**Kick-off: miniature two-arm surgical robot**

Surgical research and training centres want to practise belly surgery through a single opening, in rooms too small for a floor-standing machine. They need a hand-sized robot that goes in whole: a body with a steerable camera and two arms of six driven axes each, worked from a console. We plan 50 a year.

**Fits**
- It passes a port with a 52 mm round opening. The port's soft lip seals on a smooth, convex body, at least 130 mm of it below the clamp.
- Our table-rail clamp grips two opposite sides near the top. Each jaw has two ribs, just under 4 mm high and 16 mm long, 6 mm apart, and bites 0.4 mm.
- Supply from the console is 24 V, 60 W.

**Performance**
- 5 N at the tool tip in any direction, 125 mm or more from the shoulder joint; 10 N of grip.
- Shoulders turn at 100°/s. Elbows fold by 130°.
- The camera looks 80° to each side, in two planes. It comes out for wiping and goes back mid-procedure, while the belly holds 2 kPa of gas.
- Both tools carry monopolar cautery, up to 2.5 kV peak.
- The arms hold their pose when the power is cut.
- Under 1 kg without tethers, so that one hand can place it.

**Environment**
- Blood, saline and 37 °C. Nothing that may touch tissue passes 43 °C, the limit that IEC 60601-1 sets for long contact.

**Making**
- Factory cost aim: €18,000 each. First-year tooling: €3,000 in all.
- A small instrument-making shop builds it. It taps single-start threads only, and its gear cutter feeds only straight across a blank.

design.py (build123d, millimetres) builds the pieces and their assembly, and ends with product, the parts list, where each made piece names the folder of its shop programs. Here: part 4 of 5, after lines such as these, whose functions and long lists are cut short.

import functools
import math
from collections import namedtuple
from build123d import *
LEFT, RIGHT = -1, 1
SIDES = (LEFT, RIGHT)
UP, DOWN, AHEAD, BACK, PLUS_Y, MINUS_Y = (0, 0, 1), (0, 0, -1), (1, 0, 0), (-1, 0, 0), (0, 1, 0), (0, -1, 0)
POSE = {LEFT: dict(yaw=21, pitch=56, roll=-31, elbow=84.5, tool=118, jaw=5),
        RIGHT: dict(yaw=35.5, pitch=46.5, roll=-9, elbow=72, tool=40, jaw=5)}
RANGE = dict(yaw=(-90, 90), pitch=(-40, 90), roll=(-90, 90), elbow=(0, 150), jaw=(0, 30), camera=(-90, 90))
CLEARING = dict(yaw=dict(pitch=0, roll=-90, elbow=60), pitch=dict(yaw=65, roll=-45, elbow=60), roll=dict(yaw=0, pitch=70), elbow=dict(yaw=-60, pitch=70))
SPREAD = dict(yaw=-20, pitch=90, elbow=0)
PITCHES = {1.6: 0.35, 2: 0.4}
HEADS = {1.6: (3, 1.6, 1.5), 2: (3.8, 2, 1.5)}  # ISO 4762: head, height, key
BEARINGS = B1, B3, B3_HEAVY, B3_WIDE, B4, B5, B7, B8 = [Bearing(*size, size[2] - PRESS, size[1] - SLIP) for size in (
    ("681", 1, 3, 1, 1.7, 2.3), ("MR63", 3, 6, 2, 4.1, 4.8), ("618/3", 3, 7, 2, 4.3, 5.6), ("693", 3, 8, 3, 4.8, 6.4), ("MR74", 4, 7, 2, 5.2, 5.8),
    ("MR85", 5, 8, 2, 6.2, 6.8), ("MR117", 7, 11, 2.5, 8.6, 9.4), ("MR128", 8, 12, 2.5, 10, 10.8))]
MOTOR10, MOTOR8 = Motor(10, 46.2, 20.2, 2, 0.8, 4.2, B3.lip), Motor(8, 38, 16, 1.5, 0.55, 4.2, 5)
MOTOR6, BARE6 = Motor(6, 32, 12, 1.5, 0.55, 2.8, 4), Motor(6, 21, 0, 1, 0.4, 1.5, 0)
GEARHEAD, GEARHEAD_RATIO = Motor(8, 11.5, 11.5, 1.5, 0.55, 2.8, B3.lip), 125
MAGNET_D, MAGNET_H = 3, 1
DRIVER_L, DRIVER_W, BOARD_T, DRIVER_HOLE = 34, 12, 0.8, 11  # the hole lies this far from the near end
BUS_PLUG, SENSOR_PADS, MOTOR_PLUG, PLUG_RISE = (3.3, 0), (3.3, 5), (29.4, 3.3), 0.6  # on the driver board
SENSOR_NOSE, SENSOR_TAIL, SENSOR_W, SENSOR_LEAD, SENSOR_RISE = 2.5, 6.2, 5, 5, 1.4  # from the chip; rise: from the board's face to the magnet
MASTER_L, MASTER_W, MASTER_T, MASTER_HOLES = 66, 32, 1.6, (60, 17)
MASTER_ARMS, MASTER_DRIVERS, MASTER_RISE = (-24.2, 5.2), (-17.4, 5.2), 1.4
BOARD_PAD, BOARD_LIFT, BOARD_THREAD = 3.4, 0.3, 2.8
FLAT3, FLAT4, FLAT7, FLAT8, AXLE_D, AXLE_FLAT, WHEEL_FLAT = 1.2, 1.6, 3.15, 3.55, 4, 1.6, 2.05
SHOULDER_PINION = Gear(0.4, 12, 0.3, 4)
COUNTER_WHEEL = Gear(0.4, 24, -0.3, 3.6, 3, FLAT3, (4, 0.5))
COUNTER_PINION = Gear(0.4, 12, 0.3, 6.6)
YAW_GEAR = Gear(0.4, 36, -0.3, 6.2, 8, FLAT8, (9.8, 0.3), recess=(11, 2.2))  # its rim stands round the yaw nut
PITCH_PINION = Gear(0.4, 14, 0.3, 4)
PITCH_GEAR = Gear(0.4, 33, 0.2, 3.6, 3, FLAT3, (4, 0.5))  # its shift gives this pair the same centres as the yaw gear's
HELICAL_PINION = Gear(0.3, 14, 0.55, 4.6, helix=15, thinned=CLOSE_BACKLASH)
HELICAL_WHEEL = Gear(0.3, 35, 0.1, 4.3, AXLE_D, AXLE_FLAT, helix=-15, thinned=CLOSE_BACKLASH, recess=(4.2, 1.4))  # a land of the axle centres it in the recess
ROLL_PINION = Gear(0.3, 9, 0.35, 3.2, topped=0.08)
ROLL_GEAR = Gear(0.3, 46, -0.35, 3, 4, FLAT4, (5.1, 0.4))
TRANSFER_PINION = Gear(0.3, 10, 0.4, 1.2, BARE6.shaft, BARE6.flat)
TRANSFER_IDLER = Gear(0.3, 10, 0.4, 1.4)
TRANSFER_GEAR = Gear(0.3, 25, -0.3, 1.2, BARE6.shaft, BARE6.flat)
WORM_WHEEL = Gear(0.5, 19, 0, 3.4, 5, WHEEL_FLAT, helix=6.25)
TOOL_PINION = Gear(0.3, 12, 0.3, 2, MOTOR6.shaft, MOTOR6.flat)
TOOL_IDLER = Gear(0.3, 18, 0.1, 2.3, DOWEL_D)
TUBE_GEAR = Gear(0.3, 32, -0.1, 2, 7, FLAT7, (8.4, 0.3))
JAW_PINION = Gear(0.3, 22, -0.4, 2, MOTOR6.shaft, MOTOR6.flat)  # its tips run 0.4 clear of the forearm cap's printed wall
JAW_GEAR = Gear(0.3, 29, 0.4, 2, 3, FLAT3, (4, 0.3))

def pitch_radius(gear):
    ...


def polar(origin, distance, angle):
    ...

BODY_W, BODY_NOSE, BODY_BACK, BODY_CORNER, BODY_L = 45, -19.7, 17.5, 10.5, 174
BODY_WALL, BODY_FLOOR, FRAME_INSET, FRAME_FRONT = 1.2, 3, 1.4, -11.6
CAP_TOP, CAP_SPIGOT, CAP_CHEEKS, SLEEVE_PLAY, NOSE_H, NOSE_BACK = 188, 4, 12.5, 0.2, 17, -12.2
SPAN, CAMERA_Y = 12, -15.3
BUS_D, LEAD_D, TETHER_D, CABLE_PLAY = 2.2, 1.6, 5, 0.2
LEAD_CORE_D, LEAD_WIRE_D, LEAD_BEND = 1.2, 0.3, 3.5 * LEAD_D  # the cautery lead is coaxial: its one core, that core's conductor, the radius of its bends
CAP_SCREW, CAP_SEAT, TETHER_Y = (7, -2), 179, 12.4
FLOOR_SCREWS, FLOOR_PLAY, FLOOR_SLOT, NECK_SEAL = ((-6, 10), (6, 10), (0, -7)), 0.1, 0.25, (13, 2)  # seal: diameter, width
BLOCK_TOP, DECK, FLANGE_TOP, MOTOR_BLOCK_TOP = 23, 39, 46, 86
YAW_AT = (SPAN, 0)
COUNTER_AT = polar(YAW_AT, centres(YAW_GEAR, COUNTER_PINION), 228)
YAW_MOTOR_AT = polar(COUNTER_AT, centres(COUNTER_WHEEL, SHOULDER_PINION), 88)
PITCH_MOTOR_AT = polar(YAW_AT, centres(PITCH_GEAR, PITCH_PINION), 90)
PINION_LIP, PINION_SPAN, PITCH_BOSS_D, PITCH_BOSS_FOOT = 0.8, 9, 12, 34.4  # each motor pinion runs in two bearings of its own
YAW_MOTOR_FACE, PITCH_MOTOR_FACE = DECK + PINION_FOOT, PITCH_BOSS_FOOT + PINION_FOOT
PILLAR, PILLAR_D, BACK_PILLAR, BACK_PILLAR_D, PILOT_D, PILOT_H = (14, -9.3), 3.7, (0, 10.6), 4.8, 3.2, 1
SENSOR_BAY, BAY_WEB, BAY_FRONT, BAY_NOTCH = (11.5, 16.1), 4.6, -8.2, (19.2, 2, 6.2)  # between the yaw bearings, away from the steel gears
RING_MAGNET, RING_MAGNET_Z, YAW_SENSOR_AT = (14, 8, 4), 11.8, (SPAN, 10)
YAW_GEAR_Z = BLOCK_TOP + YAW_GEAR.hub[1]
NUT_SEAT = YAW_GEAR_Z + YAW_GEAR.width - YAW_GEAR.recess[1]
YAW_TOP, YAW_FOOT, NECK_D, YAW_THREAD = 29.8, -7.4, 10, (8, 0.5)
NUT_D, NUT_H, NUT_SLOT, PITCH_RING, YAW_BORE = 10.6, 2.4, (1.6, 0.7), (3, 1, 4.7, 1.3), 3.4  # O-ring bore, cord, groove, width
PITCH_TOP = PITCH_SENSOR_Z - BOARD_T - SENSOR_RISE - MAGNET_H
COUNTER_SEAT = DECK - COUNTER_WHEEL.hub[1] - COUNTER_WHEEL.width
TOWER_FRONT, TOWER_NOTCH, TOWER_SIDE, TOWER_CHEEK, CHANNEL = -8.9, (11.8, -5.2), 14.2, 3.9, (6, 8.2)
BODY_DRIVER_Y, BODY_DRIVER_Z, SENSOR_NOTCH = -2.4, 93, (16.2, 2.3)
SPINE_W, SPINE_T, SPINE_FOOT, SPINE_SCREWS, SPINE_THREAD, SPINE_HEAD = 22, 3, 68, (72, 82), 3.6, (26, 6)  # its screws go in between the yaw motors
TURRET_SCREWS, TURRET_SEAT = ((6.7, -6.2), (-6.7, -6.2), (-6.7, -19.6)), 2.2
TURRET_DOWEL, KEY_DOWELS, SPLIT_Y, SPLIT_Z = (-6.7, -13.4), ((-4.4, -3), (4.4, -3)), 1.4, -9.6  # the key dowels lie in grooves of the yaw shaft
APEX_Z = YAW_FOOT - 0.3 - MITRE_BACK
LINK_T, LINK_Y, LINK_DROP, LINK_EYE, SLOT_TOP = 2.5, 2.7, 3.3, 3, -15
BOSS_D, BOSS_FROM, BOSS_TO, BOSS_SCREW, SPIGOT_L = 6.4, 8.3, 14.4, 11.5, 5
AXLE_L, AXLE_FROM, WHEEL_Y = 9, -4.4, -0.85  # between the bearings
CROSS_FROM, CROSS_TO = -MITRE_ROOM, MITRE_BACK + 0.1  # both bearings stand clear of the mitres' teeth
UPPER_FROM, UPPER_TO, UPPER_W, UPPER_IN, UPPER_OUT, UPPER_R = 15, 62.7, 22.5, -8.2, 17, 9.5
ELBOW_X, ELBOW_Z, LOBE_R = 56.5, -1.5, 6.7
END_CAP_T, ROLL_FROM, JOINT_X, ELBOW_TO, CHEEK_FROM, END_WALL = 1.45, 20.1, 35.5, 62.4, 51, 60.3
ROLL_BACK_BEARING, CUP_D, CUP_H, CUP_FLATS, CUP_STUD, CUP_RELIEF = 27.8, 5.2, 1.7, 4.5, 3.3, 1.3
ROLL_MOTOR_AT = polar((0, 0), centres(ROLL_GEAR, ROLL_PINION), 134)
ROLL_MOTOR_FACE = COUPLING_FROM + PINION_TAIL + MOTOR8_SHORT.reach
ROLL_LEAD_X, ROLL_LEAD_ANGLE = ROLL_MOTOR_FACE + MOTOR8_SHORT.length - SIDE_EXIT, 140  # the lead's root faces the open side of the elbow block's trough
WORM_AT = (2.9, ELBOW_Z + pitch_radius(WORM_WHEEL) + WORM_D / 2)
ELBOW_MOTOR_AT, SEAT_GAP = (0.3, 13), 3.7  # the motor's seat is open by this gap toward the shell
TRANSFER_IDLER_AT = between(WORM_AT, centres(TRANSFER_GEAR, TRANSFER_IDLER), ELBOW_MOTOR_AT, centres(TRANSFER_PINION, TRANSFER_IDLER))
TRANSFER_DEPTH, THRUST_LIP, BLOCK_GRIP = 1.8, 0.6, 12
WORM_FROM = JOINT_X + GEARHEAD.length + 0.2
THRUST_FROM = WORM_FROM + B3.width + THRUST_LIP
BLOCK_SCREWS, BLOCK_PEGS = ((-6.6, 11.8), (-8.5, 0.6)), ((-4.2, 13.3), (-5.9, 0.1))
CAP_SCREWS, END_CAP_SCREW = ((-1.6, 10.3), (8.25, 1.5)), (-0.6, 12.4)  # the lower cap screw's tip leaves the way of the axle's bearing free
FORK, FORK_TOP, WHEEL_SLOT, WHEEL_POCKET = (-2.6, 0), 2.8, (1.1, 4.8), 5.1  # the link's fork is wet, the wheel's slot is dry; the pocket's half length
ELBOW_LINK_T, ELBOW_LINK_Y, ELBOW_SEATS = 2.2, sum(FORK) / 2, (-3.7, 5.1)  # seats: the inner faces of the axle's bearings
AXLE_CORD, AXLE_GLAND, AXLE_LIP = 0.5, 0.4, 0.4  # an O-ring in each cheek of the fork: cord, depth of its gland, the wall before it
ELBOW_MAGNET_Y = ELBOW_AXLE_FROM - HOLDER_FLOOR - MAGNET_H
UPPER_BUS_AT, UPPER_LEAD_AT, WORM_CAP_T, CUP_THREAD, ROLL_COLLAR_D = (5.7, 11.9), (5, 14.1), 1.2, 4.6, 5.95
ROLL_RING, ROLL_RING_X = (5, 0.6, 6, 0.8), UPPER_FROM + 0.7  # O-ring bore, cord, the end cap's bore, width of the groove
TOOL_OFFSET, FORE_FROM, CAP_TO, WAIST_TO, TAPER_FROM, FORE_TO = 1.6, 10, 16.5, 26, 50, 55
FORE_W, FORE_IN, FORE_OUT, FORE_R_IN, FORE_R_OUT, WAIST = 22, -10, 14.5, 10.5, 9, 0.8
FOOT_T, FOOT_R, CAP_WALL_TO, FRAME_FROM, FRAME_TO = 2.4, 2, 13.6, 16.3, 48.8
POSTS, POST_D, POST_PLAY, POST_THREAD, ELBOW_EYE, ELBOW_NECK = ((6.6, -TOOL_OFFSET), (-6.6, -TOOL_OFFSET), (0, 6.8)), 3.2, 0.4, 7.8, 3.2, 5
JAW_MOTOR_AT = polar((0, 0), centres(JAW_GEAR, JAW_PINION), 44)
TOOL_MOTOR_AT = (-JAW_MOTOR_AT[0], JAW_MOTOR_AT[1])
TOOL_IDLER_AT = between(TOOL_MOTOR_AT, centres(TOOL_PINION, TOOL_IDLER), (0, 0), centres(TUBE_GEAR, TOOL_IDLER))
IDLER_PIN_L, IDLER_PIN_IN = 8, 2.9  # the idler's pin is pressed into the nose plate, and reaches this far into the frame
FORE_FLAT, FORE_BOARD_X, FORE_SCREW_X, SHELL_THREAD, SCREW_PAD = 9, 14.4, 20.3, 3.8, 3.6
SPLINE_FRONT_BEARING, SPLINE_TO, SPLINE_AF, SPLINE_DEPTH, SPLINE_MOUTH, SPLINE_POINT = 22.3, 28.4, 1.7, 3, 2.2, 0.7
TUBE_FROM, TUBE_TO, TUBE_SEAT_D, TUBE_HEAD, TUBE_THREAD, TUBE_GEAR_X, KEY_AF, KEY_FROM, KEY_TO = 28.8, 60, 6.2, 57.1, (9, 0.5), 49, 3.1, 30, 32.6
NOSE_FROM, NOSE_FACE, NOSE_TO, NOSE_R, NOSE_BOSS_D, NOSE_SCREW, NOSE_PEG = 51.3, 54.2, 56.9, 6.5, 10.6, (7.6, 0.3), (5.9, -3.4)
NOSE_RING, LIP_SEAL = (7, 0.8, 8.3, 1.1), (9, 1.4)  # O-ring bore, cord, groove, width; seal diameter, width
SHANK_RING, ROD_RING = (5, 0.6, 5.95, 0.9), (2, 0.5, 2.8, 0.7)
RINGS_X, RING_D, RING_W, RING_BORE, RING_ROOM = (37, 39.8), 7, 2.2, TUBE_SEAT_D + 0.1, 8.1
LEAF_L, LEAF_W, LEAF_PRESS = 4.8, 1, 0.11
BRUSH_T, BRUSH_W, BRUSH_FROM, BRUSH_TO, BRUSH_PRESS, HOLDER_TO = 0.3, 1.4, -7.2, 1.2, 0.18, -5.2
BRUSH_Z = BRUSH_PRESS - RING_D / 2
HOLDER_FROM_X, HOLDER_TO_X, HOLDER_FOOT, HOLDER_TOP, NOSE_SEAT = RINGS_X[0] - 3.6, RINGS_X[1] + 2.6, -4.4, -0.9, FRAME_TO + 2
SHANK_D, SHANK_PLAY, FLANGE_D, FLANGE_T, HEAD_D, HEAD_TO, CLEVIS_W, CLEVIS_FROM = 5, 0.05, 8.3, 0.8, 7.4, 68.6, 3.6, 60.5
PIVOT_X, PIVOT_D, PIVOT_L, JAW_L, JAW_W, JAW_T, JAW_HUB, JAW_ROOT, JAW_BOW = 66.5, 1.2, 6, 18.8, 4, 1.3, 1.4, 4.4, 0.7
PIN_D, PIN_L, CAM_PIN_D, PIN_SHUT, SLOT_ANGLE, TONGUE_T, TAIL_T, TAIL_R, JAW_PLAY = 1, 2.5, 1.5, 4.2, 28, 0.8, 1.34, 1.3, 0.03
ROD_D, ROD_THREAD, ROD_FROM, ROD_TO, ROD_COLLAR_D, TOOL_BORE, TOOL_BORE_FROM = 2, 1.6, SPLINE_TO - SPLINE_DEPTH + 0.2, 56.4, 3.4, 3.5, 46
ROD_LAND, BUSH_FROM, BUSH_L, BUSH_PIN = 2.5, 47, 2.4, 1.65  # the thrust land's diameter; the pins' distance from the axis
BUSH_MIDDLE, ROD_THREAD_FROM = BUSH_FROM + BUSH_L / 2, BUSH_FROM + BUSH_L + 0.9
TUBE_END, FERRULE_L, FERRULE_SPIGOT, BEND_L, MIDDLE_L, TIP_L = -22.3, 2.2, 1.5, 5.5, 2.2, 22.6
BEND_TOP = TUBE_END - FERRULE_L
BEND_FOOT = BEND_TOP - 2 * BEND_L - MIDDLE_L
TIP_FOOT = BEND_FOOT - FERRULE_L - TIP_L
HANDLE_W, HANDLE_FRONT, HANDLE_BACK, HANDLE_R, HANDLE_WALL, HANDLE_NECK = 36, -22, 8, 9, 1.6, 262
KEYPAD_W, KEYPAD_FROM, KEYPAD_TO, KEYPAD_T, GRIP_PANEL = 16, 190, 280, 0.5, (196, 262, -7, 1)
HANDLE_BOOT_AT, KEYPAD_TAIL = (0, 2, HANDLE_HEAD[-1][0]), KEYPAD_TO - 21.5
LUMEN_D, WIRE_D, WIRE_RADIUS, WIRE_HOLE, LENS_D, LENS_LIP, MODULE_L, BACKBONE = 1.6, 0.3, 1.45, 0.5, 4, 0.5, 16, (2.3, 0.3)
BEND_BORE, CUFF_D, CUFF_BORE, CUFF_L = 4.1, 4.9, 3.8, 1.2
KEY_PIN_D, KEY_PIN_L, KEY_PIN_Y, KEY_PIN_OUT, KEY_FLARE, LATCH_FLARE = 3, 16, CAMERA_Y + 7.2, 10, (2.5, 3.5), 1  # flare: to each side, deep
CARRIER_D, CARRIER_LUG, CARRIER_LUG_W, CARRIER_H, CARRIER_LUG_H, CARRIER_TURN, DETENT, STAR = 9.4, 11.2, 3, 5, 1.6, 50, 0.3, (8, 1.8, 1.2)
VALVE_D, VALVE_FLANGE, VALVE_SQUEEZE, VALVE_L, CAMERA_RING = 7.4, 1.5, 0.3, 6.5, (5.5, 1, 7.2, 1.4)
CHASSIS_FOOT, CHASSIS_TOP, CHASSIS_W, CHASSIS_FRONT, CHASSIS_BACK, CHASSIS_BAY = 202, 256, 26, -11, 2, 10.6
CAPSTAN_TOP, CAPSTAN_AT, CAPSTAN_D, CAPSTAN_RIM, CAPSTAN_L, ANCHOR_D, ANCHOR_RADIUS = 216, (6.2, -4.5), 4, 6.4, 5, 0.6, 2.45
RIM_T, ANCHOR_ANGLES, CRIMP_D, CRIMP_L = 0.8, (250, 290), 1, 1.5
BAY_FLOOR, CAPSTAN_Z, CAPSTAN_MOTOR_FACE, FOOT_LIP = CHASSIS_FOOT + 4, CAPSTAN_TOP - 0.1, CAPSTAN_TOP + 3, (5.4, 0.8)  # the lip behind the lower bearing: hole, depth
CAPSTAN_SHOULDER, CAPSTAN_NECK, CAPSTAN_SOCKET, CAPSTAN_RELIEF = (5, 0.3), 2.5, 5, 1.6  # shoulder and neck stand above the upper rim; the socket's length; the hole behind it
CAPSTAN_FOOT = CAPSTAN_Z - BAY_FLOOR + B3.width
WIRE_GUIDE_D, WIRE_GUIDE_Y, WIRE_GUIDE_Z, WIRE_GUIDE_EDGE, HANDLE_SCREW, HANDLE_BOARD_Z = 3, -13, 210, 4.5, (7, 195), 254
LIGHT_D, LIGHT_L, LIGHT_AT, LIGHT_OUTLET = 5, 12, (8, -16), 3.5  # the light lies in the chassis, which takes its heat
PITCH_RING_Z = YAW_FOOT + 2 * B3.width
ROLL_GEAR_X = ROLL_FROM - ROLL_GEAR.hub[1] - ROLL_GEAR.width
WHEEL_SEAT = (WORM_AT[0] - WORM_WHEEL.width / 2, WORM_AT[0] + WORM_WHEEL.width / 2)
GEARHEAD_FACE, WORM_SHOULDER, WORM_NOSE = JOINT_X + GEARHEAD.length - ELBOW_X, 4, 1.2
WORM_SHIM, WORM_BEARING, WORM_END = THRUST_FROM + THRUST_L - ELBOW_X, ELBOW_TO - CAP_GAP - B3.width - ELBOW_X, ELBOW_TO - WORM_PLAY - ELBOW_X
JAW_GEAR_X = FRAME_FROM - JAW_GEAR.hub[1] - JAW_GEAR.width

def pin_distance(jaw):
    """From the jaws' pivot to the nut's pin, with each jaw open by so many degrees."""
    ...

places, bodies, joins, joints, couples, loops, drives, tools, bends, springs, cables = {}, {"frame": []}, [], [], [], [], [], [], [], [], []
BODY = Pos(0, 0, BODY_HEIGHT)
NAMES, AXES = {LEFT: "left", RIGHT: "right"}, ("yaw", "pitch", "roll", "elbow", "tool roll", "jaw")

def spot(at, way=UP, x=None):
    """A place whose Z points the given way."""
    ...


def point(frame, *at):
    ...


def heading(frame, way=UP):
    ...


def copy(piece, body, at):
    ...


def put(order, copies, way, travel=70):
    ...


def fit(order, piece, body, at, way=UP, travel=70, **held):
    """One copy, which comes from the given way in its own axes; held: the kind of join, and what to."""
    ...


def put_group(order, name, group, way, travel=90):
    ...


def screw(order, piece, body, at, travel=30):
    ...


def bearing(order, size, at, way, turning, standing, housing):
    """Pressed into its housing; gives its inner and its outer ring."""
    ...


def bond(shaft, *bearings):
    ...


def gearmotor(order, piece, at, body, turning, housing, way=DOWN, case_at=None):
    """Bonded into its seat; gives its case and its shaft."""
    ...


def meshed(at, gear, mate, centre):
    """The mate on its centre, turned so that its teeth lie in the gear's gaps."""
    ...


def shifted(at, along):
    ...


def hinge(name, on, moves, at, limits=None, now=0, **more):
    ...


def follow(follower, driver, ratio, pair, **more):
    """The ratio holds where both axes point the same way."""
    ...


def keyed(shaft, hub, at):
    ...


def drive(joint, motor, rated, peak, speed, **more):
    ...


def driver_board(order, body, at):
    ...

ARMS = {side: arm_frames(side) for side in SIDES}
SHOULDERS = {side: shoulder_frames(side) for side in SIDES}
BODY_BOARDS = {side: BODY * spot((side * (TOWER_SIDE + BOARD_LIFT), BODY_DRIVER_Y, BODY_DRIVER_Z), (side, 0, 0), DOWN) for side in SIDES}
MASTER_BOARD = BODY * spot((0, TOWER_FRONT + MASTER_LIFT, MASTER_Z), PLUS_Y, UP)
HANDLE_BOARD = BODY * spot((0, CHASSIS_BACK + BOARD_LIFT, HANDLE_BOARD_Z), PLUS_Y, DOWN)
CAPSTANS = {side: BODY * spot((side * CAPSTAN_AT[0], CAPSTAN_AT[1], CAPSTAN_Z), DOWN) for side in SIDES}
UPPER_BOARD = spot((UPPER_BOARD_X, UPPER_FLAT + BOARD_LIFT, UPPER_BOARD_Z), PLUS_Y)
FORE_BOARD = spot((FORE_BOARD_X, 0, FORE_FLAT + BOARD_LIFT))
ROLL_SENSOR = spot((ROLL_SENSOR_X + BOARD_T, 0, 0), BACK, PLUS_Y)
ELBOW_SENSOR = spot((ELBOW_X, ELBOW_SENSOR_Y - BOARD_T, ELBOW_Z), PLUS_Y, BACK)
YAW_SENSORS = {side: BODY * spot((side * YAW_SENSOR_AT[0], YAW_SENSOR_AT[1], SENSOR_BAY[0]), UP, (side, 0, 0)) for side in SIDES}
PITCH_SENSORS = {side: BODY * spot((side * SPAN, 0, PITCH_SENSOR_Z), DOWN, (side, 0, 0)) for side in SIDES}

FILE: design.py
def build_shoulder_drive(order, tower, side, block, motor_block):
    """Yaw: two spur pairs to the hollow shaft. Pitch: one spur pair to the shaft inside it."""
    name, (yaw, _, _, pitch) = NAMES[side], SHOULDERS[side]
    turret, counter, inner, yaw_pinion, pitch_pinion = (f"{name} {part}" for part in ("turret", "countershaft", "pitch shaft", "yaw pinion", "pitch pinion"))
    place = lambda at, z, way=UP: BODY * spot((side * at[0], at[1], z), way)
    counter_at = meshed(yaw, YAW_GEAR, COUNTER_PINION, place(COUNTER_AT, 0))
    yaw_motor_at = meshed(counter_at, COUNTER_WHEEL, SHOULDER_PINION, place(YAW_MOTOR_AT, YAW_MOTOR_FACE, DOWN))
    pitch_motor_at = meshed(pitch, PITCH_GEAR, PITCH_PINION, place(PITCH_MOTOR_AT, PITCH_MOTOR_FACE, DOWN))

    main = [bearing(order, B8, shifted(yaw, z), way, turret, "frame", block) for z, way in ((BODY_FLOOR, DOWN), (BLOCK_TOP - B8.width, UP))]
    foot = [bearing(order, B3, shifted(counter_at, BLOCK_TOP - k * B3.width), UP, counter, "frame", block) for k in (2, 1)]  # a matched pair shares the tooth force
    fit(order, "Neck seal", "frame", place(YAW_AT, BODY_FLOOR, DOWN), press=block)
    fit(order, "Sensor board", "frame", YAW_SENSORS[side], AHEAD, glue=block)
    put(order, [ring := copy("Ring magnet", turret, shifted(yaw, RING_MAGNET_Z))], (side, 0, 0))
    shaft = fit(group := [], "Yaw shaft", turret, yaw)
    joins.append([ring, shaft, "glue"])
    fit(group, "Pitch O-ring", turret, shifted(yaw, PITCH_RING_Z + PITCH_RING[3] / 2), DOWN)
    nested = [bearing(group, B3, shifted(yaw, z), way, inner, turret, shaft) for z, way in ((YAW_FOOT + B3.width, DOWN), (YAW_FOOT, DOWN), (YAW_TOP - B3.width, UP))]
    put_group(order, f"{name} yaw shaft", group, DOWN)
    bond(shaft, *main)
    gear = fit(order, "Yaw gear", turret, shifted(yaw, YAW_GEAR_Z))
    fit(order, "Yaw nut", turret, shifted(yaw, NUT_SEAT))
    countershaft = fit(order, "Countershaft", counter, counter_at)
    pitch_shaft = fit(order, "Pitch shaft", inner, pitch, DOWN)
    bond(pitch_shaft, *nested)
    pitch_gear = fit(order, "Pitch gear", inner, shifted(pitch, YAW_TOP + PITCH_GEAR.hub[1]), glue=pitch_shaft)
    collar = fit(order, "Magnet collar", inner, pitch, glue=pitch_shaft)
    fit(order, "Magnet", inner, shifted(pitch, PITCH_TOP), glue=collar)
    mitre = fit(order, "Mitre gear", f"{name} mitre", shifted(pitch, APEX_Z), DOWN)
    wheel = fit(order, "Counter wheel", counter, shifted(counter_at, COUNTER_SEAT + COUNTER_WHEEL.width) * Rot(180, 0, 0), DOWN, glue=countershaft)

    bond(countershaft, *foot, bearing(tower, B3, shifted(counter_at, DECK), DOWN, counter, "frame", motor_block))
    motors, pinions = [], []
    for piece, at, body in (("Shoulder pinion", yaw_motor_at, yaw_pinion), ("Pitch pinion", pitch_motor_at, pitch_pinion)):
        pair = [bearing(tower, size, shifted(at, z), UP, body, "frame", motor_block) for size, z in ((B3, PINION_LIP), (B4, PINION_LIP + PINION_SPAN))]
        motors.append(gearmotor(tower, "Gearmotor 10", at, "frame", body, motor_block))
        pinions.append(fit(tower, piece, body, at, glue=motors[-1][1]))
        bond(pinions[-1], *pair)
    fit(tower, "Sensor board", "frame", PITCH_SENSORS[side], glue=motor_block)

    hinge(f"{name} yaw", "frame", turret, place(YAW_AT, 0, (0, 0, -side)), RANGE["yaw"], POSE[side]["yaw"])
    for body, on, at in ((counter, "frame", shifted(counter_at, BLOCK_TOP)), (yaw_pinion, "frame", yaw_motor_at), (inner, "frame", pitch), (f"{name} mitre", turret, shifted(pitch, APEX_Z + 4)), (pitch_pinion, "frame", pitch_motor_at)):
        hinge(body, on, body, at)
    follow(counter, f"{name} yaw", -YAW_GEAR.teeth / COUNTER_PINION.teeth, [countershaft, gear])
    follow(yaw_pinion, counter, -COUNTER_WHEEL.teeth / SHOULDER_PINION.teeth, [pinions[0], wheel])
    follow(pitch_pinion, inner, -PITCH_GEAR.teeth / PITCH_PINION.teeth, [pinions[1], pitch_gear])
    keyed(inner, f"{name} mitre", pitch * Pos(FLAT3, 0, APEX_Z + 4))
    drive(f"{name} yaw", motors[0], 0.85, 1.13, 140)  # 0.15 N m x 6 x 0.94
    drive(f"{name} pitch", motors[1], 0.77, 1.03, 143, **{"with": f"{name} yaw"})  # 0.15 N m x 5.89 x 0.87
    return shaft, mitre


def build_body(order):
    block = fit(order, "Bearing block", "frame", BODY)
    motor_block = fit(tower := [], "Motor block", "frame", BODY)
    outputs = {side: build_shoulder_drive(order, tower, side, block, motor_block) for side in SIDES}
    put_group(order, "motor block", tower, UP)
    for at in (BACK_PILLAR, *[(side * PILLAR[0], PILLAR[1]) for side in SIDES]):
        screw(order, "Screw M2x12", "frame", BODY * Pos(*at, FLANGE_TOP), 60)
    fit(order, "Spine", "frame", BODY, MINUS_Y)
    fit(order, "Master board", "frame", MASTER_BOARD)
    for z in SPINE_SCREWS:
        screw(order, "Flush screw", "frame", BODY * spot((0, TOWER_FRONT - SPINE_T, z), MINUS_Y))
    for side in SIDES:
        for end in (-1, 1):
            screw(order, "Screw M2x6", "frame", MASTER_BOARD * Pos(end * MASTER_HOLES[0] / 2, side * MASTER_HOLES[1] / 2, MASTER_T))
        driver_board(order, "frame", BODY_BOARDS[side])
    floor = fit(order, "Body floor", "frame", BODY, DOWN, glue=block)
    for at in FLOOR_SCREWS:
        screw(order, "Screw M2x6", "frame", BODY * spot((*at, HEADS[2][1]), DOWN))
    cap = fit(group := [], "Top cap", "frame", BODY)
    socket = BODY * Pos(0, CAMERA_Y, CAP_TOP - CARRIER_H)
    fit(group, "Duckbill valve", "frame", socket)
    fit(seals := [], "Seal carrier", "frame", socket * Rot(0, 0, CARRIER_TURN), snap=cap)
    fit(seals, "Camera O-ring", "frame", shifted(socket, CAMERA_RING[3] / 2), DOWN)
    put_group(group, "camera seals", seals, UP, 20)
    group[-1]["turn"] = {"at": point(socket, 0, 0, 0), "axis": UP, "angle": -CARRIER_TURN}
    fit(group, "Strain relief", "frame", BODY * Pos(0, TETHER_Y, CAP_TOP), glue=cap)  # seals on the tether, and can slide along it
    guide = fit(group, "Camera guide", "frame", BODY * Pos(0, CAMERA_Y, 0), DOWN, 30, glue=cap)
    shell = fit(group, "Body shell", "frame", BODY, DOWN, 180, glue=cap)
    joins.extend([[guide, shell, "glue"], [floor, shell, "glue"], [floor, guide, "glue"]])
    put_group(order, "body cover", group, UP, 200)
    for side in SIDES:
        screw(order, "Screw M2x10", "frame", BODY * Pos(side * CAP_SCREW[0], CAP_SCREW[1], CAP_SEAT))
    return outputs, cap


def build_turret(order, side, yaw_shaft, pitch_mitre):
    """Mitre pair, cross shaft and helical pair between two halves. The yaw shaft's flat turns them, two dowels in its grooves carry them, and retaining compound takes up the play."""
    name, arm, (_, axle_at, cross_at, _) = NAMES[side], ARMS[side], SHOULDERS[side]
    turret, link, cross = (f"{name} {part}" for part in ("turret", "link", "cross shaft"))
    face = lambda x, y, z: arm.turret * spot((x, -side * y, z), (0, -side, 0))
    front = fit(group := [], f"{name.title()} turret front", turret, arm.turret, glue=yaw_shaft)
    for x, z in KEY_DOWELS:
        fit(group, "Dowel 2x6", turret, face(x, -3, z), DOWN, press=front)
    fit(group, "Dowel 2x6", turret, face(TURRET_DOWEL[0], SPLIT_Y - 3.1, TURRET_DOWEL[1]), DOWN, press=front)
    cross_front = bearing(group, B3_WIDE, shifted(cross_at, CROSS_TO), DOWN, cross, turret, front)
    axle_front = bearing(group, B3_HEAVY, shifted(axle_at, AXLE_FROM + AXLE_L), DOWN, link, turret, front)
    shaft = fit(pair := [], "Cross shaft", cross, cross_at)
    mitre = fit(pair, "Mitre gear", cross, cross_at, glue=shaft)
    put_group(group, f"{name} cross shaft", pair, heading(cross_at, DOWN))
    arm_link = fit(group, "Shoulder link", link, arm.link, (0, side, 0))
    wheel = fit(group, "Helical wheel", link, shifted(axle_at, WHEEL_Y + HELICAL_WHEEL.width / 2) * Rot(180, 0, 0), UP, 12)
    group[-1].update(lead=2 * math.pi * pitch_radius(HELICAL_WHEEL) / math.tan(math.radians(HELICAL_WHEEL.helix)), at=point(axle_at, 0, 0, 0))
    axle = fit(group, "Axle", link, shifted(axle_at, AXLE_FROM), DOWN, glue=arm_link)
    joins.append([wheel, axle, "glue"])
    put_group(order, f"{name} turret front", group, heading(axle_at), 45)
    back = fit(group := [], f"{name.title()} turret back", turret, arm.turret, glue=yaw_shaft)
    bond(shaft, cross_front, bearing(group, B3_WIDE, shifted(cross_at, CROSS_FROM - B3_WIDE.width), UP, cross, turret, back))
    bond(axle, axle_front, bearing(group, B3_HEAVY, shifted(axle_at, AXLE_FROM - B3.width), UP, link, turret, back))
    put_group(order, f"{name} turret back", group, heading(axle_at, DOWN), 45)
    for x, z in TURRET_SCREWS:
        screw(order, "Screw M1.6x6", turret, face(x, TURRET_SEAT + (SPLIT_Y if z < SPLIT_Z else 0), z))

    hinge(f"{name} pitch", turret, link, arm.link * spot((0, 0, 0), MINUS_Y), RANGE["pitch"], POSE[side]["pitch"])
    hinge(cross, turret, cross, cross_at)
    follow(cross, f"{name} pitch", -HELICAL_WHEEL.teeth / HELICAL_PINION.teeth, [shaft, wheel])
    follow(f"{name} mitre", cross, -1, [pitch_mitre, mitre])
    return arm_link


def build_tool(order, side, rod_at):
    """A threaded rod draws the nut back, and the nut's pin shuts both jaws by their slots."""
    name, at, opening = NAMES[side], ARMS[side].tool, POSE[side]["jaw"]
    tool, screw_body, nut_body = (f"{name} {part}" for part in ("tool", "jaw screw", "jaw nut"))
    pin_z = PIVOT_X - pin_distance(opening)
    cross_pin = lambda x, z, length: at * spot((x, -length / 2, z), PLUS_Y)
    body = fit(group := [], "Tool body", tool, at)
    fit(group, "Rod O-ring", tool, shifted(at, TOOL_BORE_FROM - ROD_RING[3] / 2))
    rod = fit(pair := [], "Jaw rod", screw_body, rod_at)
    fit(pair, "Thrust bush", tool, shifted(at, BUSH_MIDDLE))
    nut = fit(pair, "Jaw nut", nut_body, shifted(at, pin_z))
    put_group(group, f"{name} jaw screw", pair, heading(at))
    for x in (-BUSH_PIN, BUSH_PIN):
        fit(group, "Bush pin", tool, cross_pin(x, BUSH_MIDDLE, PIN_L), weld=body)  # the welds shut both ends of its hole
    for jaw_name, turn in ((f"{name} jaw", 0), (f"{name} second jaw", 180)):
        pivot = at * spot((0, 0, PIVOT_X), AHEAD, UP) * Rot(turn, 0, 0)
        jaw_at = pivot * Rot(0, -opening, 0)
        fit(group, "Jaw", jaw_name, jaw_at, (0.28, 0, 0.96), 15)
        hinge(jaw_name, tool, jaw_name, pivot * spot((0, 0, 0), MINUS_Y), RANGE["jaw"], opening)
        loops.append({"type": "slot", "between": [jaw_name, nut_body], "at": point(at, 0, 0, pin_z), "axis": heading(at, PLUS_Y), "along": heading(jaw_at * Rot(0, -SLOT_ANGLE, 0), AHEAD)})
    fit(group, "Jaw spacer", tool, at * spot((0, 0, PIVOT_X), PLUS_Y), AHEAD, 15)
    fit(group, "Cam pin", nut_body, cross_pin(0, pin_z, PIVOT_L), glue=nut)
    fit(group, "Jaw pin", tool, cross_pin(0, PIVOT_X, PIVOT_L), weld=body)
    fit(order, "Shank O-ring", tool, shifted(at, TUBE_TO - SHANK_RING[3] / 2))
    put_group(order, f"{name} tool", group, heading(at))
    fit(order, "Tool collar", tool, at)
    joints.append({"name": nut_body, "type": "slide", "on": tool, "moves": nut_body, "at": point(at, 0, 0, pin_z), "axis": heading(at),
                   "range": [pin_distance(opening) - pin_distance(v) for v in (-0.3, RANGE["jaw"][1] + 0.3)]})
    hinge(screw_body, tool, screw_body, shifted(rod_at, TOOL_BORE_FROM))
    follow(screw_body, nut_body, -360 / PITCHES[ROD_THREAD], [rod, nut])
    tools.append({"on": body, "at": point(at, 0, 0, PIVOT_X + JAW_L - 2), "payload_kg": 0.5})

def build_forearm(order, side):
    """Two gearmotors lie head to tail: one rolls the tool tube through an idler, one turns the spline."""
    name, at, tube_at = NAMES[side], ARMS[side].fore, ARMS[side].tool
    fore, tool, spline, jaw_pinion, idler, tool_pinion = (f"{name} {part}" for part in ("forearm", "tool", "spline", "jaw pinion", "tool idler", "tool pinion"))
    along = lambda x, where=(0, 0), way=AHEAD: at * spot((x, *where), way)
    jaw_motor_at = meshed(tube_at, JAW_GEAR, JAW_PINION, along(FRAME_TO - MOTOR6.length, JAW_MOTOR_AT, BACK))
    idler_at = meshed(tube_at, TUBE_GEAR, TOOL_IDLER, along(FRAME_TO + 0.1, TOOL_IDLER_AT))
    tool_motor_at = meshed(idler_at, TOOL_IDLER, TOOL_PINION, along(FRAME_FROM + MOTOR6.length, TOOL_MOTOR_AT))

    frame = fit(order, "Forearm frame", fore, at)
    spline_bearings = [bearing(order, B3, along(x), way, spline, fore, frame) for x, way in ((FRAME_FROM, DOWN), (SPLINE_FRONT_BEARING, UP))]
    shaft = fit(pair := [], "Spline shaft", spline, tube_at)
    fit(pair, "Spline socket", spline, tube_at, glue=shaft)
    put_group(order, f"{name} spline", pair, heading(tube_at))
    bond(shaft, *spline_bearings)
    jaw_motor = gearmotor(order, "Gearmotor 6", jaw_motor_at, fore, jaw_pinion, frame)
    tool_motor = gearmotor(order, "Gearmotor 6", tool_motor_at, fore, tool_pinion, frame)
    jaw_gears = [fit(order, "Jaw pinion", jaw_pinion, shifted(jaw_motor_at, MOTOR6.reach - JAW_PINION.width), glue=jaw_motor[1]),
                 fit(order, "Jaw gear", spline, shifted(tube_at, JAW_GEAR_X + JAW_GEAR.width) * Rot(180, 0, 0), glue=shaft)]
    pinion = fit(order, "Tool pinion", tool_pinion, shifted(tool_motor_at, MOTOR6.reach - 0.1 - TOOL_PINION.width), glue=tool_motor[1])
    tail = bearing(order, B5, along(TUBE_FROM), UP, tool, fore, frame)

    nose = fit(group := [], "Nose plate", fore, at)
    head = bearing(group, B7, along(NOSE_FROM), DOWN, tool, fore, nose)
    fit(group, "Tube O-ring", fore, along(NOSE_TO - LIP_SEAL[1] - NOSE_RING[3] / 2))
    fit(group, "Lip seal", fore, along(NOSE_TO - LIP_SEAL[1]), press=nose)
    fit(group, "Dowel 2x8", fore, along(FRAME_TO - IDLER_PIN_IN, TOOL_IDLER_AT), DOWN, press=nose)
    tube = fit(group, "Tool tube", tool, tube_at)
    bond(tube, tail, head)
    gear = fit(group, "Tube gear", tool, shifted(tube_at, TUBE_GEAR_X + TUBE_GEAR.width) * Rot(180, 0, 0), glue=tube)
    idler_gear = fit(group, "Tool idler", idler, idler_at, DOWN)
    root = RING_BORE / 2 - BRUSH_T
    slant = math.degrees(math.asin((root - (SHANK_D - SHANK_PLAY) / 2 + LEAF_PRESS) / LEAF_L))
    leaves = [fit(group, "Contact leaf", tool, tube_at * spot((way * root, 0, x + RING_W / 2), (way, 0, 0)) * Rot(0, slant, 0)) for way, x in zip(SIDES, RINGS_X)]
    rings = [fit(group, "Contact ring", tool, shifted(tube_at, x), DOWN, glue=tube, solder=leaf) for x, leaf in zip(RINGS_X[::-1], leaves[::-1])][::-1]
    put_group(order, f"{name} tool tube", group, heading(at, AHEAD))
    for y in (-NOSE_SCREW[0], NOSE_SCREW[0]):
        screw(order, "Screw M1.6x5", fore, along(NOSE_SEAT, (y, NOSE_SCREW[1])))
    holder = fit(order, "Brush holder", fore, at, DOWN, glue=frame)
    for x, ring in zip(RINGS_X, rings):
        bends.append([fit(order, "Brush", fore, at * Pos(x, 0, BRUSH_Z - BRUSH_T), DOWN, glue=holder), ring])
    driver_board(order, fore, at * FORE_BOARD)
    fit(order, "Forearm cap", fore, at, BACK)
    link = fit(order, "Elbow link", fore, at, BACK)
    for where in POSTS:
        screw(order, "Screw M1.6x8", fore, along(FORE_FROM + HEADS[1.6][1], where, BACK))
    fit(order, "Forearm shell", fore, at, AHEAD)
    screw(order, "Shell screw", fore, at * spot((FORE_SCREW_X, 0, FORE_IN + WAIST), DOWN))

    hinge(f"{name} tool roll", fore, tool, shifted(tube_at, NOSE_FROM))
    build_tool(order, side, tube_at)
    for body, where in ((spline, shifted(tube_at, FRAME_FROM)), (jaw_pinion, jaw_motor_at), (idler, idler_at), (tool_pinion, tool_motor_at)):
        hinge(body, fore, body, where)
    follow(idler, f"{name} tool roll", -TUBE_GEAR.teeth / TOOL_IDLER.teeth, [idler_gear, gear])
    follow(tool_pinion, idler, -TOOL_IDLER.teeth / TOOL_PINION.teeth, [pinion, idler_gear])
    follow(jaw_pinion, spline, -JAW_GEAR.teeth / JAW_PINION.teeth, jaw_gears)
    keyed(spline, f"{name} jaw screw", tube_at * Pos(0.05, 0, SPLINE_TO - 1))
    drive(f"{name} tool roll", tool_motor, 0.07, 0.14, 440)  # 0.03 N m x 2.67 x 0.9
    drive(f"{name} jaw", jaw_motor, 0.26, 0.39, 14, **{"with": f"{name} tool roll"})  # 0.03 N m x 1.32 x 0.95 draws the greased nut with 111 N, the driver's current limit with 130; 87 give 14 N at the tips
    return link


def build_elbow(order, side):
    """Motor, three spur gears, gearhead and worm; the wheel and the forearm's link share the axle."""
    name, arm = NAMES[side], ARMS[side]
    at, (upper, fore, worm_body, inlet, idler, rotor) = arm.upper, (f"{name} {part}" for part in ("upper arm", "forearm", "worm", "gearhead input", "transfer idler", "elbow rotor"))
    along = lambda x, where, way=AHEAD: at * spot((x, *where), way)
    axle_at = arm.fore * spot((0, 0, -TOOL_OFFSET), PLUS_Y)
    tooth = (90 + POSE[side]["elbow"]) % (360 / WORM_WHEEL.teeth)  # from the worm's middle to the next tooth
    worm_at = along(ELBOW_X, WORM_AT) * Rot(0, 0, -tooth * WORM_WHEEL.teeth)
    inlet_at = along(JOINT_X, WORM_AT, BACK)
    idler_at = meshed(inlet_at, TRANSFER_GEAR, TRANSFER_IDLER, along(JOINT_X - 0.1, TRANSFER_IDLER_AT, BACK))
    rotor_at = meshed(idler_at, TRANSFER_IDLER, TRANSFER_PINION, along(JOINT_X, ELBOW_MOTOR_AT, BACK))

    block = fit(order, "Elbow block", upper, at)
    near = bearing(order, B3, along(WORM_FROM, WORM_AT), DOWN, worm_body, upper, block)
    thrust = [copy(f"Thrust bearing {part}", body, along(THRUST_FROM, WORM_AT)) for part, body in (("shaft washer", worm_body), ("housing washer", upper))]
    put(order, thrust, heading(at, AHEAD))
    joins.append([thrust[1], block, "glue"])
    worm = fit(spindle := [], "Worm", worm_body, worm_at)
    fit(spindle, "Worm shim", worm_body, shifted(worm_at, WORM_SHIM), DOWN)
    put_group(order, f"{name} shimmed worm", spindle, heading(at, AHEAD))
    bond(worm, thrust, near, bearing(order, B3, along(ELBOW_X + WORM_BEARING, WORM_AT), UP, worm_body, upper, block))
    fit(order, "Worm cap", upper, at, AHEAD, glue=block)
    for where in CAP_SCREWS:
        screw(order, "Worm cap screw", upper, along(ELBOW_TO + WORM_CAP_T, where))
    outlet_at = shifted(worm_at, GEARHEAD_FACE)
    gearhead = [copy("Gearhead", upper, outlet_at), copy("Gearhead input", inlet, inlet_at), copy("Gearhead output", worm_body, outlet_at)]
    put(order, gearhead, heading(at, BACK))
    joins.extend([[gearhead[0], block, "glue"], [gearhead[2], worm, "glue"]])
    motor = gearmotor(order, "Motor 6", rotor_at, upper, rotor, block, UP)
    gears = [fit(order, piece, body, shifted(where, 0.25), glue=shaft) for piece, body, where, shaft in (("Transfer gear", inlet, inlet_at, gearhead[1]), ("Transfer pinion", rotor, rotor_at, motor[1]))]
    fit(order, "Wheel O-ring", upper, shifted(axle_at, (FORK[1] + AXLE_LIP + WHEEL_SLOT[0]) / 2))
    wheel = copy("Worm wheel", fore, shifted(axle_at, WHEEL_SEAT[0]))
    put(order, [wheel], heading(at, DOWN))
    link = build_forearm(group := [], side)
    put_group(order, f"{name} forearm", group, heading(arm.fore, AHEAD), 40)
    axle = fit(order, "Elbow axle", fore, axle_at, glue=link)
    joins.append([wheel, axle, "glue"])
    fit(order, "Cheek O-ring", upper, shifted(axle_at, (FORK[0] - AXLE_LIP + ELBOW_SEATS[0]) / 2), DOWN)
    for size, y, way in ((B3, ELBOW_SEATS[0] - B3.width, DOWN), (B3_HEAVY, ELBOW_SEATS[1], UP)):
        bond(axle, bearing(order, size, shifted(axle_at, y), way, fore, upper, block))
    holder = fit(order, "Magnet holder", fore, axle_at, DOWN, glue=axle)
    fit(order, "Elbow magnet", fore, shifted(axle_at, ELBOW_MAGNET_Y), DOWN, glue=holder)
    fit(order, "Sensor board", upper, at * ELBOW_SENSOR, DOWN, glue=block)

    hinge(f"{name} elbow", upper, fore, axle_at, RANGE["elbow"], POSE[side]["elbow"])
    for body, where in ((worm_body, worm_at), (inlet, inlet_at), (idler, idler_at), (rotor, rotor_at)):
        hinge(body, upper, body, where)
    follow(worm_body, f"{name} elbow", -WORM_WHEEL.teeth, [worm, wheel])
    follow(inlet, worm_body, GEARHEAD_RATIO, gearhead[1:], unit=True)
    drive(f"{name} elbow", motor, 0.65, 1, 50)  # 0.38 mN m x 2.5 x 0.92 x 125 x 0.73 = 0.08 N m, x 19 x 0.43; 19800 rpm at the gearhead
    return block, idler_at, gears


def build_arm(order, side, link):
    """The roll pinion walks round a gear that is fast to the shoulder link."""
    name, arm = NAMES[side], ARMS[side]
    at, (link_body, upper, pinion_body, idler) = arm.upper, (f"{name} {part}" for part in ("link", "upper arm", "roll pinion", "transfer idler"))
    along = lambda x, where=(0, 0), way=AHEAD: at * spot((x, *where), way)
    shaft_at = arm.link * spot((0, 0, -LINK_DROP), AHEAD)
    pinion_at = meshed(shaft_at, ROLL_GEAR, ROLL_PINION, along(0, ROLL_MOTOR_AT))
    motor_at = shifted(pinion_at, ROLL_MOTOR_FACE) * Rot(180, 0, 0)
    hinge(f"{name} roll", link_body, upper, along(ROLL_FROM) * Rot(0 if side == RIGHT else 180, 0, 0), RANGE["roll"], POSE[side]["roll"])
    elbow_block, idler_at, transfer = build_elbow(whole := [], side)

    block = fit(group := [], "Roll block", upper, at)
    pair = [bearing(group, B4, along(x), way, link_body, upper, block) for x, way in ((ROLL_FROM, DOWN), (ROLL_BACK_BEARING, UP))]
    pinion_bearing = bearing(group, B4, along(ROLL_FROM, ROLL_MOTOR_AT), DOWN, pinion_body, upper, block)
    case_at = at * spot((ROLL_MOTOR_FACE, *ROLL_MOTOR_AT), BACK, (0, *polar((0, 0), 1, ROLL_LEAD_ANGLE)))  # its lead hangs out of the trough while the blocks are joined
    motor = gearmotor(group, "Gearmotor 8 short", motor_at, upper, pinion_body, block, case_at=case_at)
    bond(coupling := fit(group, "Roll coupling", pinion_body, pinion_at, DOWN, glue=motor[1]), pinion_bearing)
    shaft = fit(spindle := [], "Roll shaft", link_body, shaft_at)
    gear = fit(spindle, "Roll gear", link_body, shifted(shaft_at, ROLL_GEAR_X + ROLL_GEAR.width) * Rot(180, 0, 0), DOWN, glue=shaft)
    fit(spindle, "Roll O-ring", link_body, shifted(shaft_at, ROLL_RING_X), DOWN)
    put_group(group, f"{name} roll shaft", spindle, heading(at, BACK))
    bond(shaft, *pair)
    cup = fit(group, "Magnet cup", link_body, shifted(shaft_at, ROLL_BACK_BEARING + B4.width))
    fit(group, "Magnet", link_body, shifted(shaft_at, ROLL_BACK_BEARING + B4.width + CUP_H - MAGNET_H), glue=cup)
    fit(group, "Sensor board", upper, at * ROLL_SENSOR, DOWN, glue=block)
    pinion = fit(group, "Roll pinion", pinion_body, pinion_at, DOWN, glue=coupling)
    pair = [bearing(group, B1, along(JOINT_X - TRANSFER_DEPTH - k * B1.width, TRANSFER_IDLER_AT), UP, idler, upper, block) for k in (2, 1)]
    bond(idler_gear := fit(group, "Transfer idler", idler, idler_at, DOWN), *pair)
    driver_board(group, upper, at * UPPER_BOARD)
    put_group(whole, f"{name} roll block", group, heading(at, BACK))
    for where in BLOCK_SCREWS:
        screw(whole, "Screw M1.6x16", upper, along(JOINT_X - BLOCK_GRIP, where, BACK), 40)
    whole.append({"put": [cover := copy("Scoop cover", upper, at)], "path": [heading(at, (0, 0, -2.6)), heading(at, (0, 30, 0))]})  # the arm is wired and tested before its covers go on
    shell = fit(whole, "Upper arm shell", upper, at, BACK, glue=cover)
    joins.extend([piece, elbow_block, "glue"] for piece in (cover, shell))
    fit(whole, "Upper arm end cap", upper, at, BACK, glue=shell)
    screw(whole, "Screw M1.6x6", upper, along(UPPER_FROM + HEADS[1.6][1], END_CAP_SCREW, BACK))
    put_group(order, f"{name} arm", whole, heading(at, AHEAD), 40)
    screw(order, "Link screw", link_body, arm.link * spot((BOSS_SCREW, -side * (BOSS_D / 2 - 0.1), -LINK_DROP), (0, -side, 0)), 15)

    hinge(pinion_body, upper, pinion_body, motor_at)
    follow(pinion_body, f"{name} roll", ROLL_GEAR.teeth / ROLL_PINION.teeth, [pinion, gear])
    follow(idler, f"{name} gearhead input", -TRANSFER_GEAR.teeth / TRANSFER_IDLER.teeth, [idler_gear, transfer[0]])
    follow(f"{name} elbow rotor", idler, -TRANSFER_IDLER.teeth / TRANSFER_PINION.teeth, [transfer[1], idler_gear])
    drive(f"{name} roll", motor, 0.48, 0.72, 36)  # 0.1 N m x 5.11 x 0.94


def build_camera(order, cap):
    """Two capstans in the handle pull four wires that end in the tip."""
    axis = BODY * Pos(0, CAMERA_Y, 0)
    chassis = fit(group := [], "Handle chassis", "frame", BODY)
    fit(group, "Wire guide", "frame", BODY * spot((-CHASSIS_W / 2, WIRE_GUIDE_Y, WIRE_GUIDE_Z), AHEAD), glue=chassis)  # the wires slide over it
    tube = fit(group, "Camera tube", "frame", axis, DOWN, 30, glue=chassis)
    fit(group, "Key pin", "frame", BODY * Pos(0, KEY_PIN_Y, CAP_TOP - KEY_PIN_OUT), DOWN, press=chassis)
    fit(group, "Light source", "frame", BODY * Pos(*LIGHT_AT, CAP_TOP), DOWN, 30, glue=chassis)
    last = fit(group, "Ferrule", "frame", shifted(axis, TUBE_END) * Rot(180, 0, 0), glue=tube)
    middle = shifted(axis, (BEND_TOP + BEND_FOOT) / 2)
    for name, on, moves, top, way, side in (("camera pan", "frame", "camera middle", BEND_TOP, MINUS_Y, LEFT), ("camera tilt", "camera middle", "camera tip", BEND_FOOT + BEND_L, BACK, RIGHT)):
        foot = top - BEND_L - (0 if on == "frame" else CUFF_L)
        backbone = fit(group, "Backbone", on, shifted(axis, foot), DOWN)  # takes the wires' pull
        if on == "frame":
            sleeve = fit(group, "Bending sleeve", on, middle, DOWN, glue=last)
            last = fit(group, "Middle ring", moves, shifted(middle, -MIDDLE_L / 2), DOWN, glue=sleeve)
        else:
            sleeve = fit(group, "Bending sleeve", on, middle * Rot(180, 0, 0), glue=last)
            last = fit(group, "Ferrule", moves, shifted(axis, BEND_FOOT - FERRULE_L), DOWN, glue=sleeve)
        springs.append({"copy": backbone, "from": [on, point(axis, 0, 0, foot + BEND_L + CUFF_L)], "to": [moves, point(axis, 0, 0, foot)]})  # it bends, and keeps its length
        hinge(name, on, moves, axis * spot((0, 0, top - BEND_L / 2), way), RANGE["camera"], flexes=sleeve)
        lower = bearing(group, B3, shifted(CAPSTANS[side], CAPSTAN_FOOT - B3.width), DOWN, f"{name} capstan", "frame", chassis)
        capstan = fit(group, "Capstan", f"{name} capstan", CAPSTANS[side], DOWN)
        bond(capstan, lower, bearing(group, B4, shifted(CAPSTANS[side], -CAPSTAN_SHOULDER[1] - B4.width), DOWN, f"{name} capstan", "frame", chassis))
        motor_at = BODY * spot((side * CAPSTAN_AT[0], CAPSTAN_AT[1], CAPSTAN_MOTOR_FACE), DOWN)
        motor = gearmotor(group, "Gearmotor 8", motor_at, "frame", f"{name} capstan", chassis)
        joins.append([capstan, motor[1], "glue"])
        for angle in ANCHOR_ANGLES:  # crimped on its wire, then locked to the rim with a drop of epoxy
            fit(group, "Crimp sleeve", f"{name} capstan", CAPSTANS[side] * Pos(*polar((0, 0), ANCHOR_RADIUS, angle), CAPSTAN_L), MINUS_Y, 30, glue=capstan)
        hinge(f"{name} capstan", "frame", f"{name} capstan", motor_at)
        couples.append({"follows": f"{name} capstan", "drive": name, "ratio": -2 * WIRE_RADIUS / (CAPSTAN_D + WIRE_D), "cable": True})
        drive(name, motor, 0.045, 0.06, 180)  # 0.1 N m x 0.67, less the wires' friction
    tip = fit(head := [], "Camera tip", "camera tip", shifted(axis, TIP_FOOT))
    fit(head, "Camera module", "camera tip", shifted(axis, TIP_FOOT), glue=tip)
    put_group(group, "camera tip", head, DOWN, 30)
    joins.append([tip, last, "glue"])
    driver_board(group, "frame", HANDLE_BOARD)
    shell = fit(cover := [], "Handle shell", "frame", BODY)
    fit(cover, "Keypad", "frame", BODY * spot((0, HANDLE_FRONT + KEYPAD_T, 0), MINUS_Y), glue=shell)  # its lead reaches the board while the shell is off
    put_group(group, "handle shell", cover, UP, 120)
    for side in SIDES:
        screw(group, "Flush screw", "frame", BODY * spot((side * HANDLE_SCREW[0], HANDLE_BACK, HANDLE_SCREW[1]), PLUS_Y))
    fit(group, "Strain relief", "frame", BODY * Pos(HANDLE_BOOT_AT), glue=shell)
    put_group(order, "camera", group, UP, 270)
    joins.append([shell, cap, "snap"])

@functools.cache
def build_robot():
    outputs, cap = build_body(order := [])
    links = {side: build_turret(order, side, *outputs[side]) for side in SIDES}
    for side in SIDES:
        build_arm(order, side, links[side])
    build_camera(order, cap)
    lay_cables(order)
    held = lambda side, pose, but=None: {f"{NAMES[side]} {axis}": pose[axis] - POSE[side][axis] if axis in pose else 0 for axis in AXES if axis != but}
    after = {f"{NAMES[side]} {axis}": held(side, CLEARING.get(axis, {}), axis) | (held(-side, SPREAD) if axis in ("yaw", "pitch") else {}) for side in SIDES for axis in AXES}
    after["camera pan"] = after["camera tilt"] = held(LEFT, SPREAD) | held(RIGHT, SPREAD)
    for joint in joints:  # the controller holds the other axes still while one runs
        if joint["name"] in after:
            joint["after"] = after[joint["name"]]
    return order


# Supply: 24 V 2.5 A from the surgeon's console through the body tether, fused at 3 A on the master board. One converter there makes
# 3.3 V for the master's controller, another 9 V 4 A for all seven driver boards; each steps it down to 3.3 V with a converter of its own.
# The console's stop button opens a filtered and clamped loop: the controller brakes the motors and stores their counts, and 0.15 s later
# the loop itself disables the 9 V converter, and so cuts all 14 drives: the handle's 9 V leaves the master board too, and passes
# through both tethers. The camera tether also brings the video pair and 3.3 V, fused in the console, to the camera module (11 mA)
# and to its light in the handle (0.3 A); glass fibres in the module's lead take the light to the tip.
#   board               bus cable (9 V, RS-485)   fuse on the master   motors, on flex leads with Halls and thermistor   angle sensors
#   body, each side     from the master board     2 A                  yaw, pitch (0.9 A peak each)                      yaw, pitch
#   upper arm           tapped from the arm bus   1.5 A an arm         roll, elbow (0.4 A)                               roll, elbow
#   forearm             end of the arm bus                             tool roll, jaw (0.4 A)                            Halls only
#   camera handle       camera tether             1 A                  pan, tilt (0.4 A)                                 Halls only; keypad
# Each RS-485 pair has a TVS array between its socket and its transceiver, on the master board and on every driver board.
# No axis has a brake: the gearheads and the worm hold the arms' weight. All boards are coated, and their plugs sealed with silicone.
# An idle arm link burns about 0.23 W and stays at 41 C; the thermistors limit the motors' duty so that its shell never passes 43 C.
# Cautery: these graspers are monopolar, 2.5 kV peak at most, and the patient's plate is the other pole. One coaxial lead an arm runs
# without a splice from the cautery plug, through tether, body and arm, into the forearm frame's groove: one core of 1.2 (a stranded
# conductor in 0.45 of PTFE, rated 4 kV peak), a served screen, and an FEP jacket. The plug's four poles are the two cores and the two screens,
# which the generator joins to the patient's plate. So screen and jacket part the HF from the bus, the tether's cores and the flex leads.
# The screen ends in silicone, with 10 of creepage to any bare live metal; the core goes on to the brushes, and its conductor feeds both.
# The rings lie in plastic, behind 0.55 of air and 0.6 of unbroken wall from the motors, whose cases are grounded, and 7.5 of creepage from
# the tube gear; the bearings beside them touch plastic only. In the tether the stop loop's twisted pair has a grounded screen.
FLEX_D, CORE_D, TAP_D, BODY_TAP_D, CAMERA_LEAD_D, FIBRE_D, TETHER_END = 0.3, 0.5, 0.9, 1.2, 1.2, 0.6, BODY_L - SPINE_HEAD[1] - 1
BIGHT_X, BIGHT_R = UPPER_TO + 2, 3 * BUS_D  # at the elbow both cables turn into the gap between the links, and their slack bows out sideways
BLACK, GREY, AMBER, PTFE = "black rubber", "grey rubber", "#c9862a plastic", "white plastic"


def cable(d, finish, *runs):
    """Runs of (body, place, point, ...); a point with six numbers also gives the cable's heading there."""
    stations = [(body, Vector(point(at, *p[:3])), Vector(heading(at, p[3:])) if p[3:] else None) for body, at, *points in runs for p in points]
    ways = [(b[1] - a[1]).normalized() for a, b in zip(stations, stations[1:])]
    cables.append({"d": d, "finish": finish, "through": [[body, [round(v, 2) for v in at], [round(v, 3) for v in (way or before + after).normalized()]]
                                                         for (body, at, way), before, after in zip(stations, ways[:1] + ways, ways + ways[-1:])]})


def bus_plug(body, board):
    return body, board, (BUS_PLUG[0] - 2.4, BUS_PLUG[1], BOARD_T + PLUG_RISE, *AHEAD)


def motor_plug(body, board, edge):
    """A flex lead's plug is pressed onto its socket from above."""
    return body, board, (MOTOR_PLUG[0], edge * MOTOR_PLUG[1], BOARD_T + 2 * PLUG_RISE)


def sensor_pads(body, board, k):
    return body, board, (SENSOR_PADS[0] + k * 1.3, SENSOR_PADS[1] + 1, BOARD_T + 0.6), (SENSOR_PADS[0] + k * 1.3, SENSOR_PADS[1], BOARD_T + CORE_D / 2)


def sensor_tail(body, board):
    return body, board, *[(x, 0, BOARD_T + CORE_D / 2, *AHEAD) for x in (SENSOR_LEAD, SENSOR_TAIL + CORE_D / 2)]


def master_socket(at, side=1, rise=MASTER_RISE):
    return "frame", MASTER_BOARD, (at[0], side * at[1], MASTER_T + rise, *UP)


def lane_point(at, y, fall):
    """A point of the cautery lead in the forearm, with its heading."""
    x, z = polar((0, 0), 1, -fall)
    return at[0], y, at[1], x, 0, z


def lane_bend(corner, y, before, after):
    """Both ends of the arc that rounds a corner between two falls."""
    reach = LEAD_BEND * math.tan(math.radians(abs(after - before) / 2))
    return [lane_point(polar(corner, way * reach, -fall), y, fall) for way, fall in ((-1, before), (1, after))]


def lay_body_cables(side):
    board, mirrored = BODY_BOARDS[side], lambda *points: ("frame", BODY, *[tuple(side * v if k % 3 == 0 else v for k, v in enumerate(p)) for p in points])
    board_x = TOWER_SIDE + BOARD_LIFT + BOARD_T + PLUG_RISE
    cable(BODY_TAP_D, BLACK, master_socket(MASTER_DRIVERS, side), mirrored((11, 3, 116), (board_x, BODY_DRIVER_Y + 1, BODY_DRIVER_Z + 10, *DOWN)), bus_plug("frame", board))
    plug_z = BODY_DRIVER_Z - MOTOR_PLUG[0]
    cable(FLEX_D, AMBER, mirrored((*YAW_MOTOR_AT, YAW_MOTOR_FACE + MOTOR10.length, *UP), (10, -0.5, YAW_MOTOR_FACE + MOTOR10.length + 1.2), (15.5, -5, 95.5), (17.3, -6, 88, *DOWN), (17.3, -6, plug_z + 5, *DOWN)),
          motor_plug("frame", board, -side))
    cable(FLEX_D, AMBER, mirrored((*PITCH_MOTOR_AT, PITCH_MOTOR_FACE + MOTOR10.length, *UP), (15, 7.5, PITCH_MOTOR_FACE + MOTOR10.length + 1.4), (18.4, 3, 90), (18.4, 1.6, 80, *DOWN), (17.6, 1, plug_z + 5)),
          motor_plug("frame", board, side))
    for k, start in ((-1, (sensor_tail("frame", YAW_SENSORS[side]), mirrored((19.9, 7.6, 13.4), (20.1, 4.2, SENSOR_BAY[1] + 1, *UP), (20.1, 3.8, 33, *UP)))), (1, (sensor_tail("frame", PITCH_SENSORS[side]),))):
        up = (SPAN + SENSOR_TAIL + 1.4, -0.4 * k)
        over = point(BODY.inverse() * board, SENSOR_PADS[0] + k * 1.3, SENSOR_PADS[1], BOARD_T + 1.8)
        cable(CORE_D, BLACK, *start, mirrored((*up, DECK + 1, *UP), (*up, FLANGE_TOP + 2, *UP)), ("frame", BODY, (*over[:2], over[2] - 8), (*over[:2], over[2] - 2)),
              ("frame", board, (SENSOR_PADS[0] + k * 1.3, SENSOR_PADS[1], BOARD_T + CORE_D / 2)))
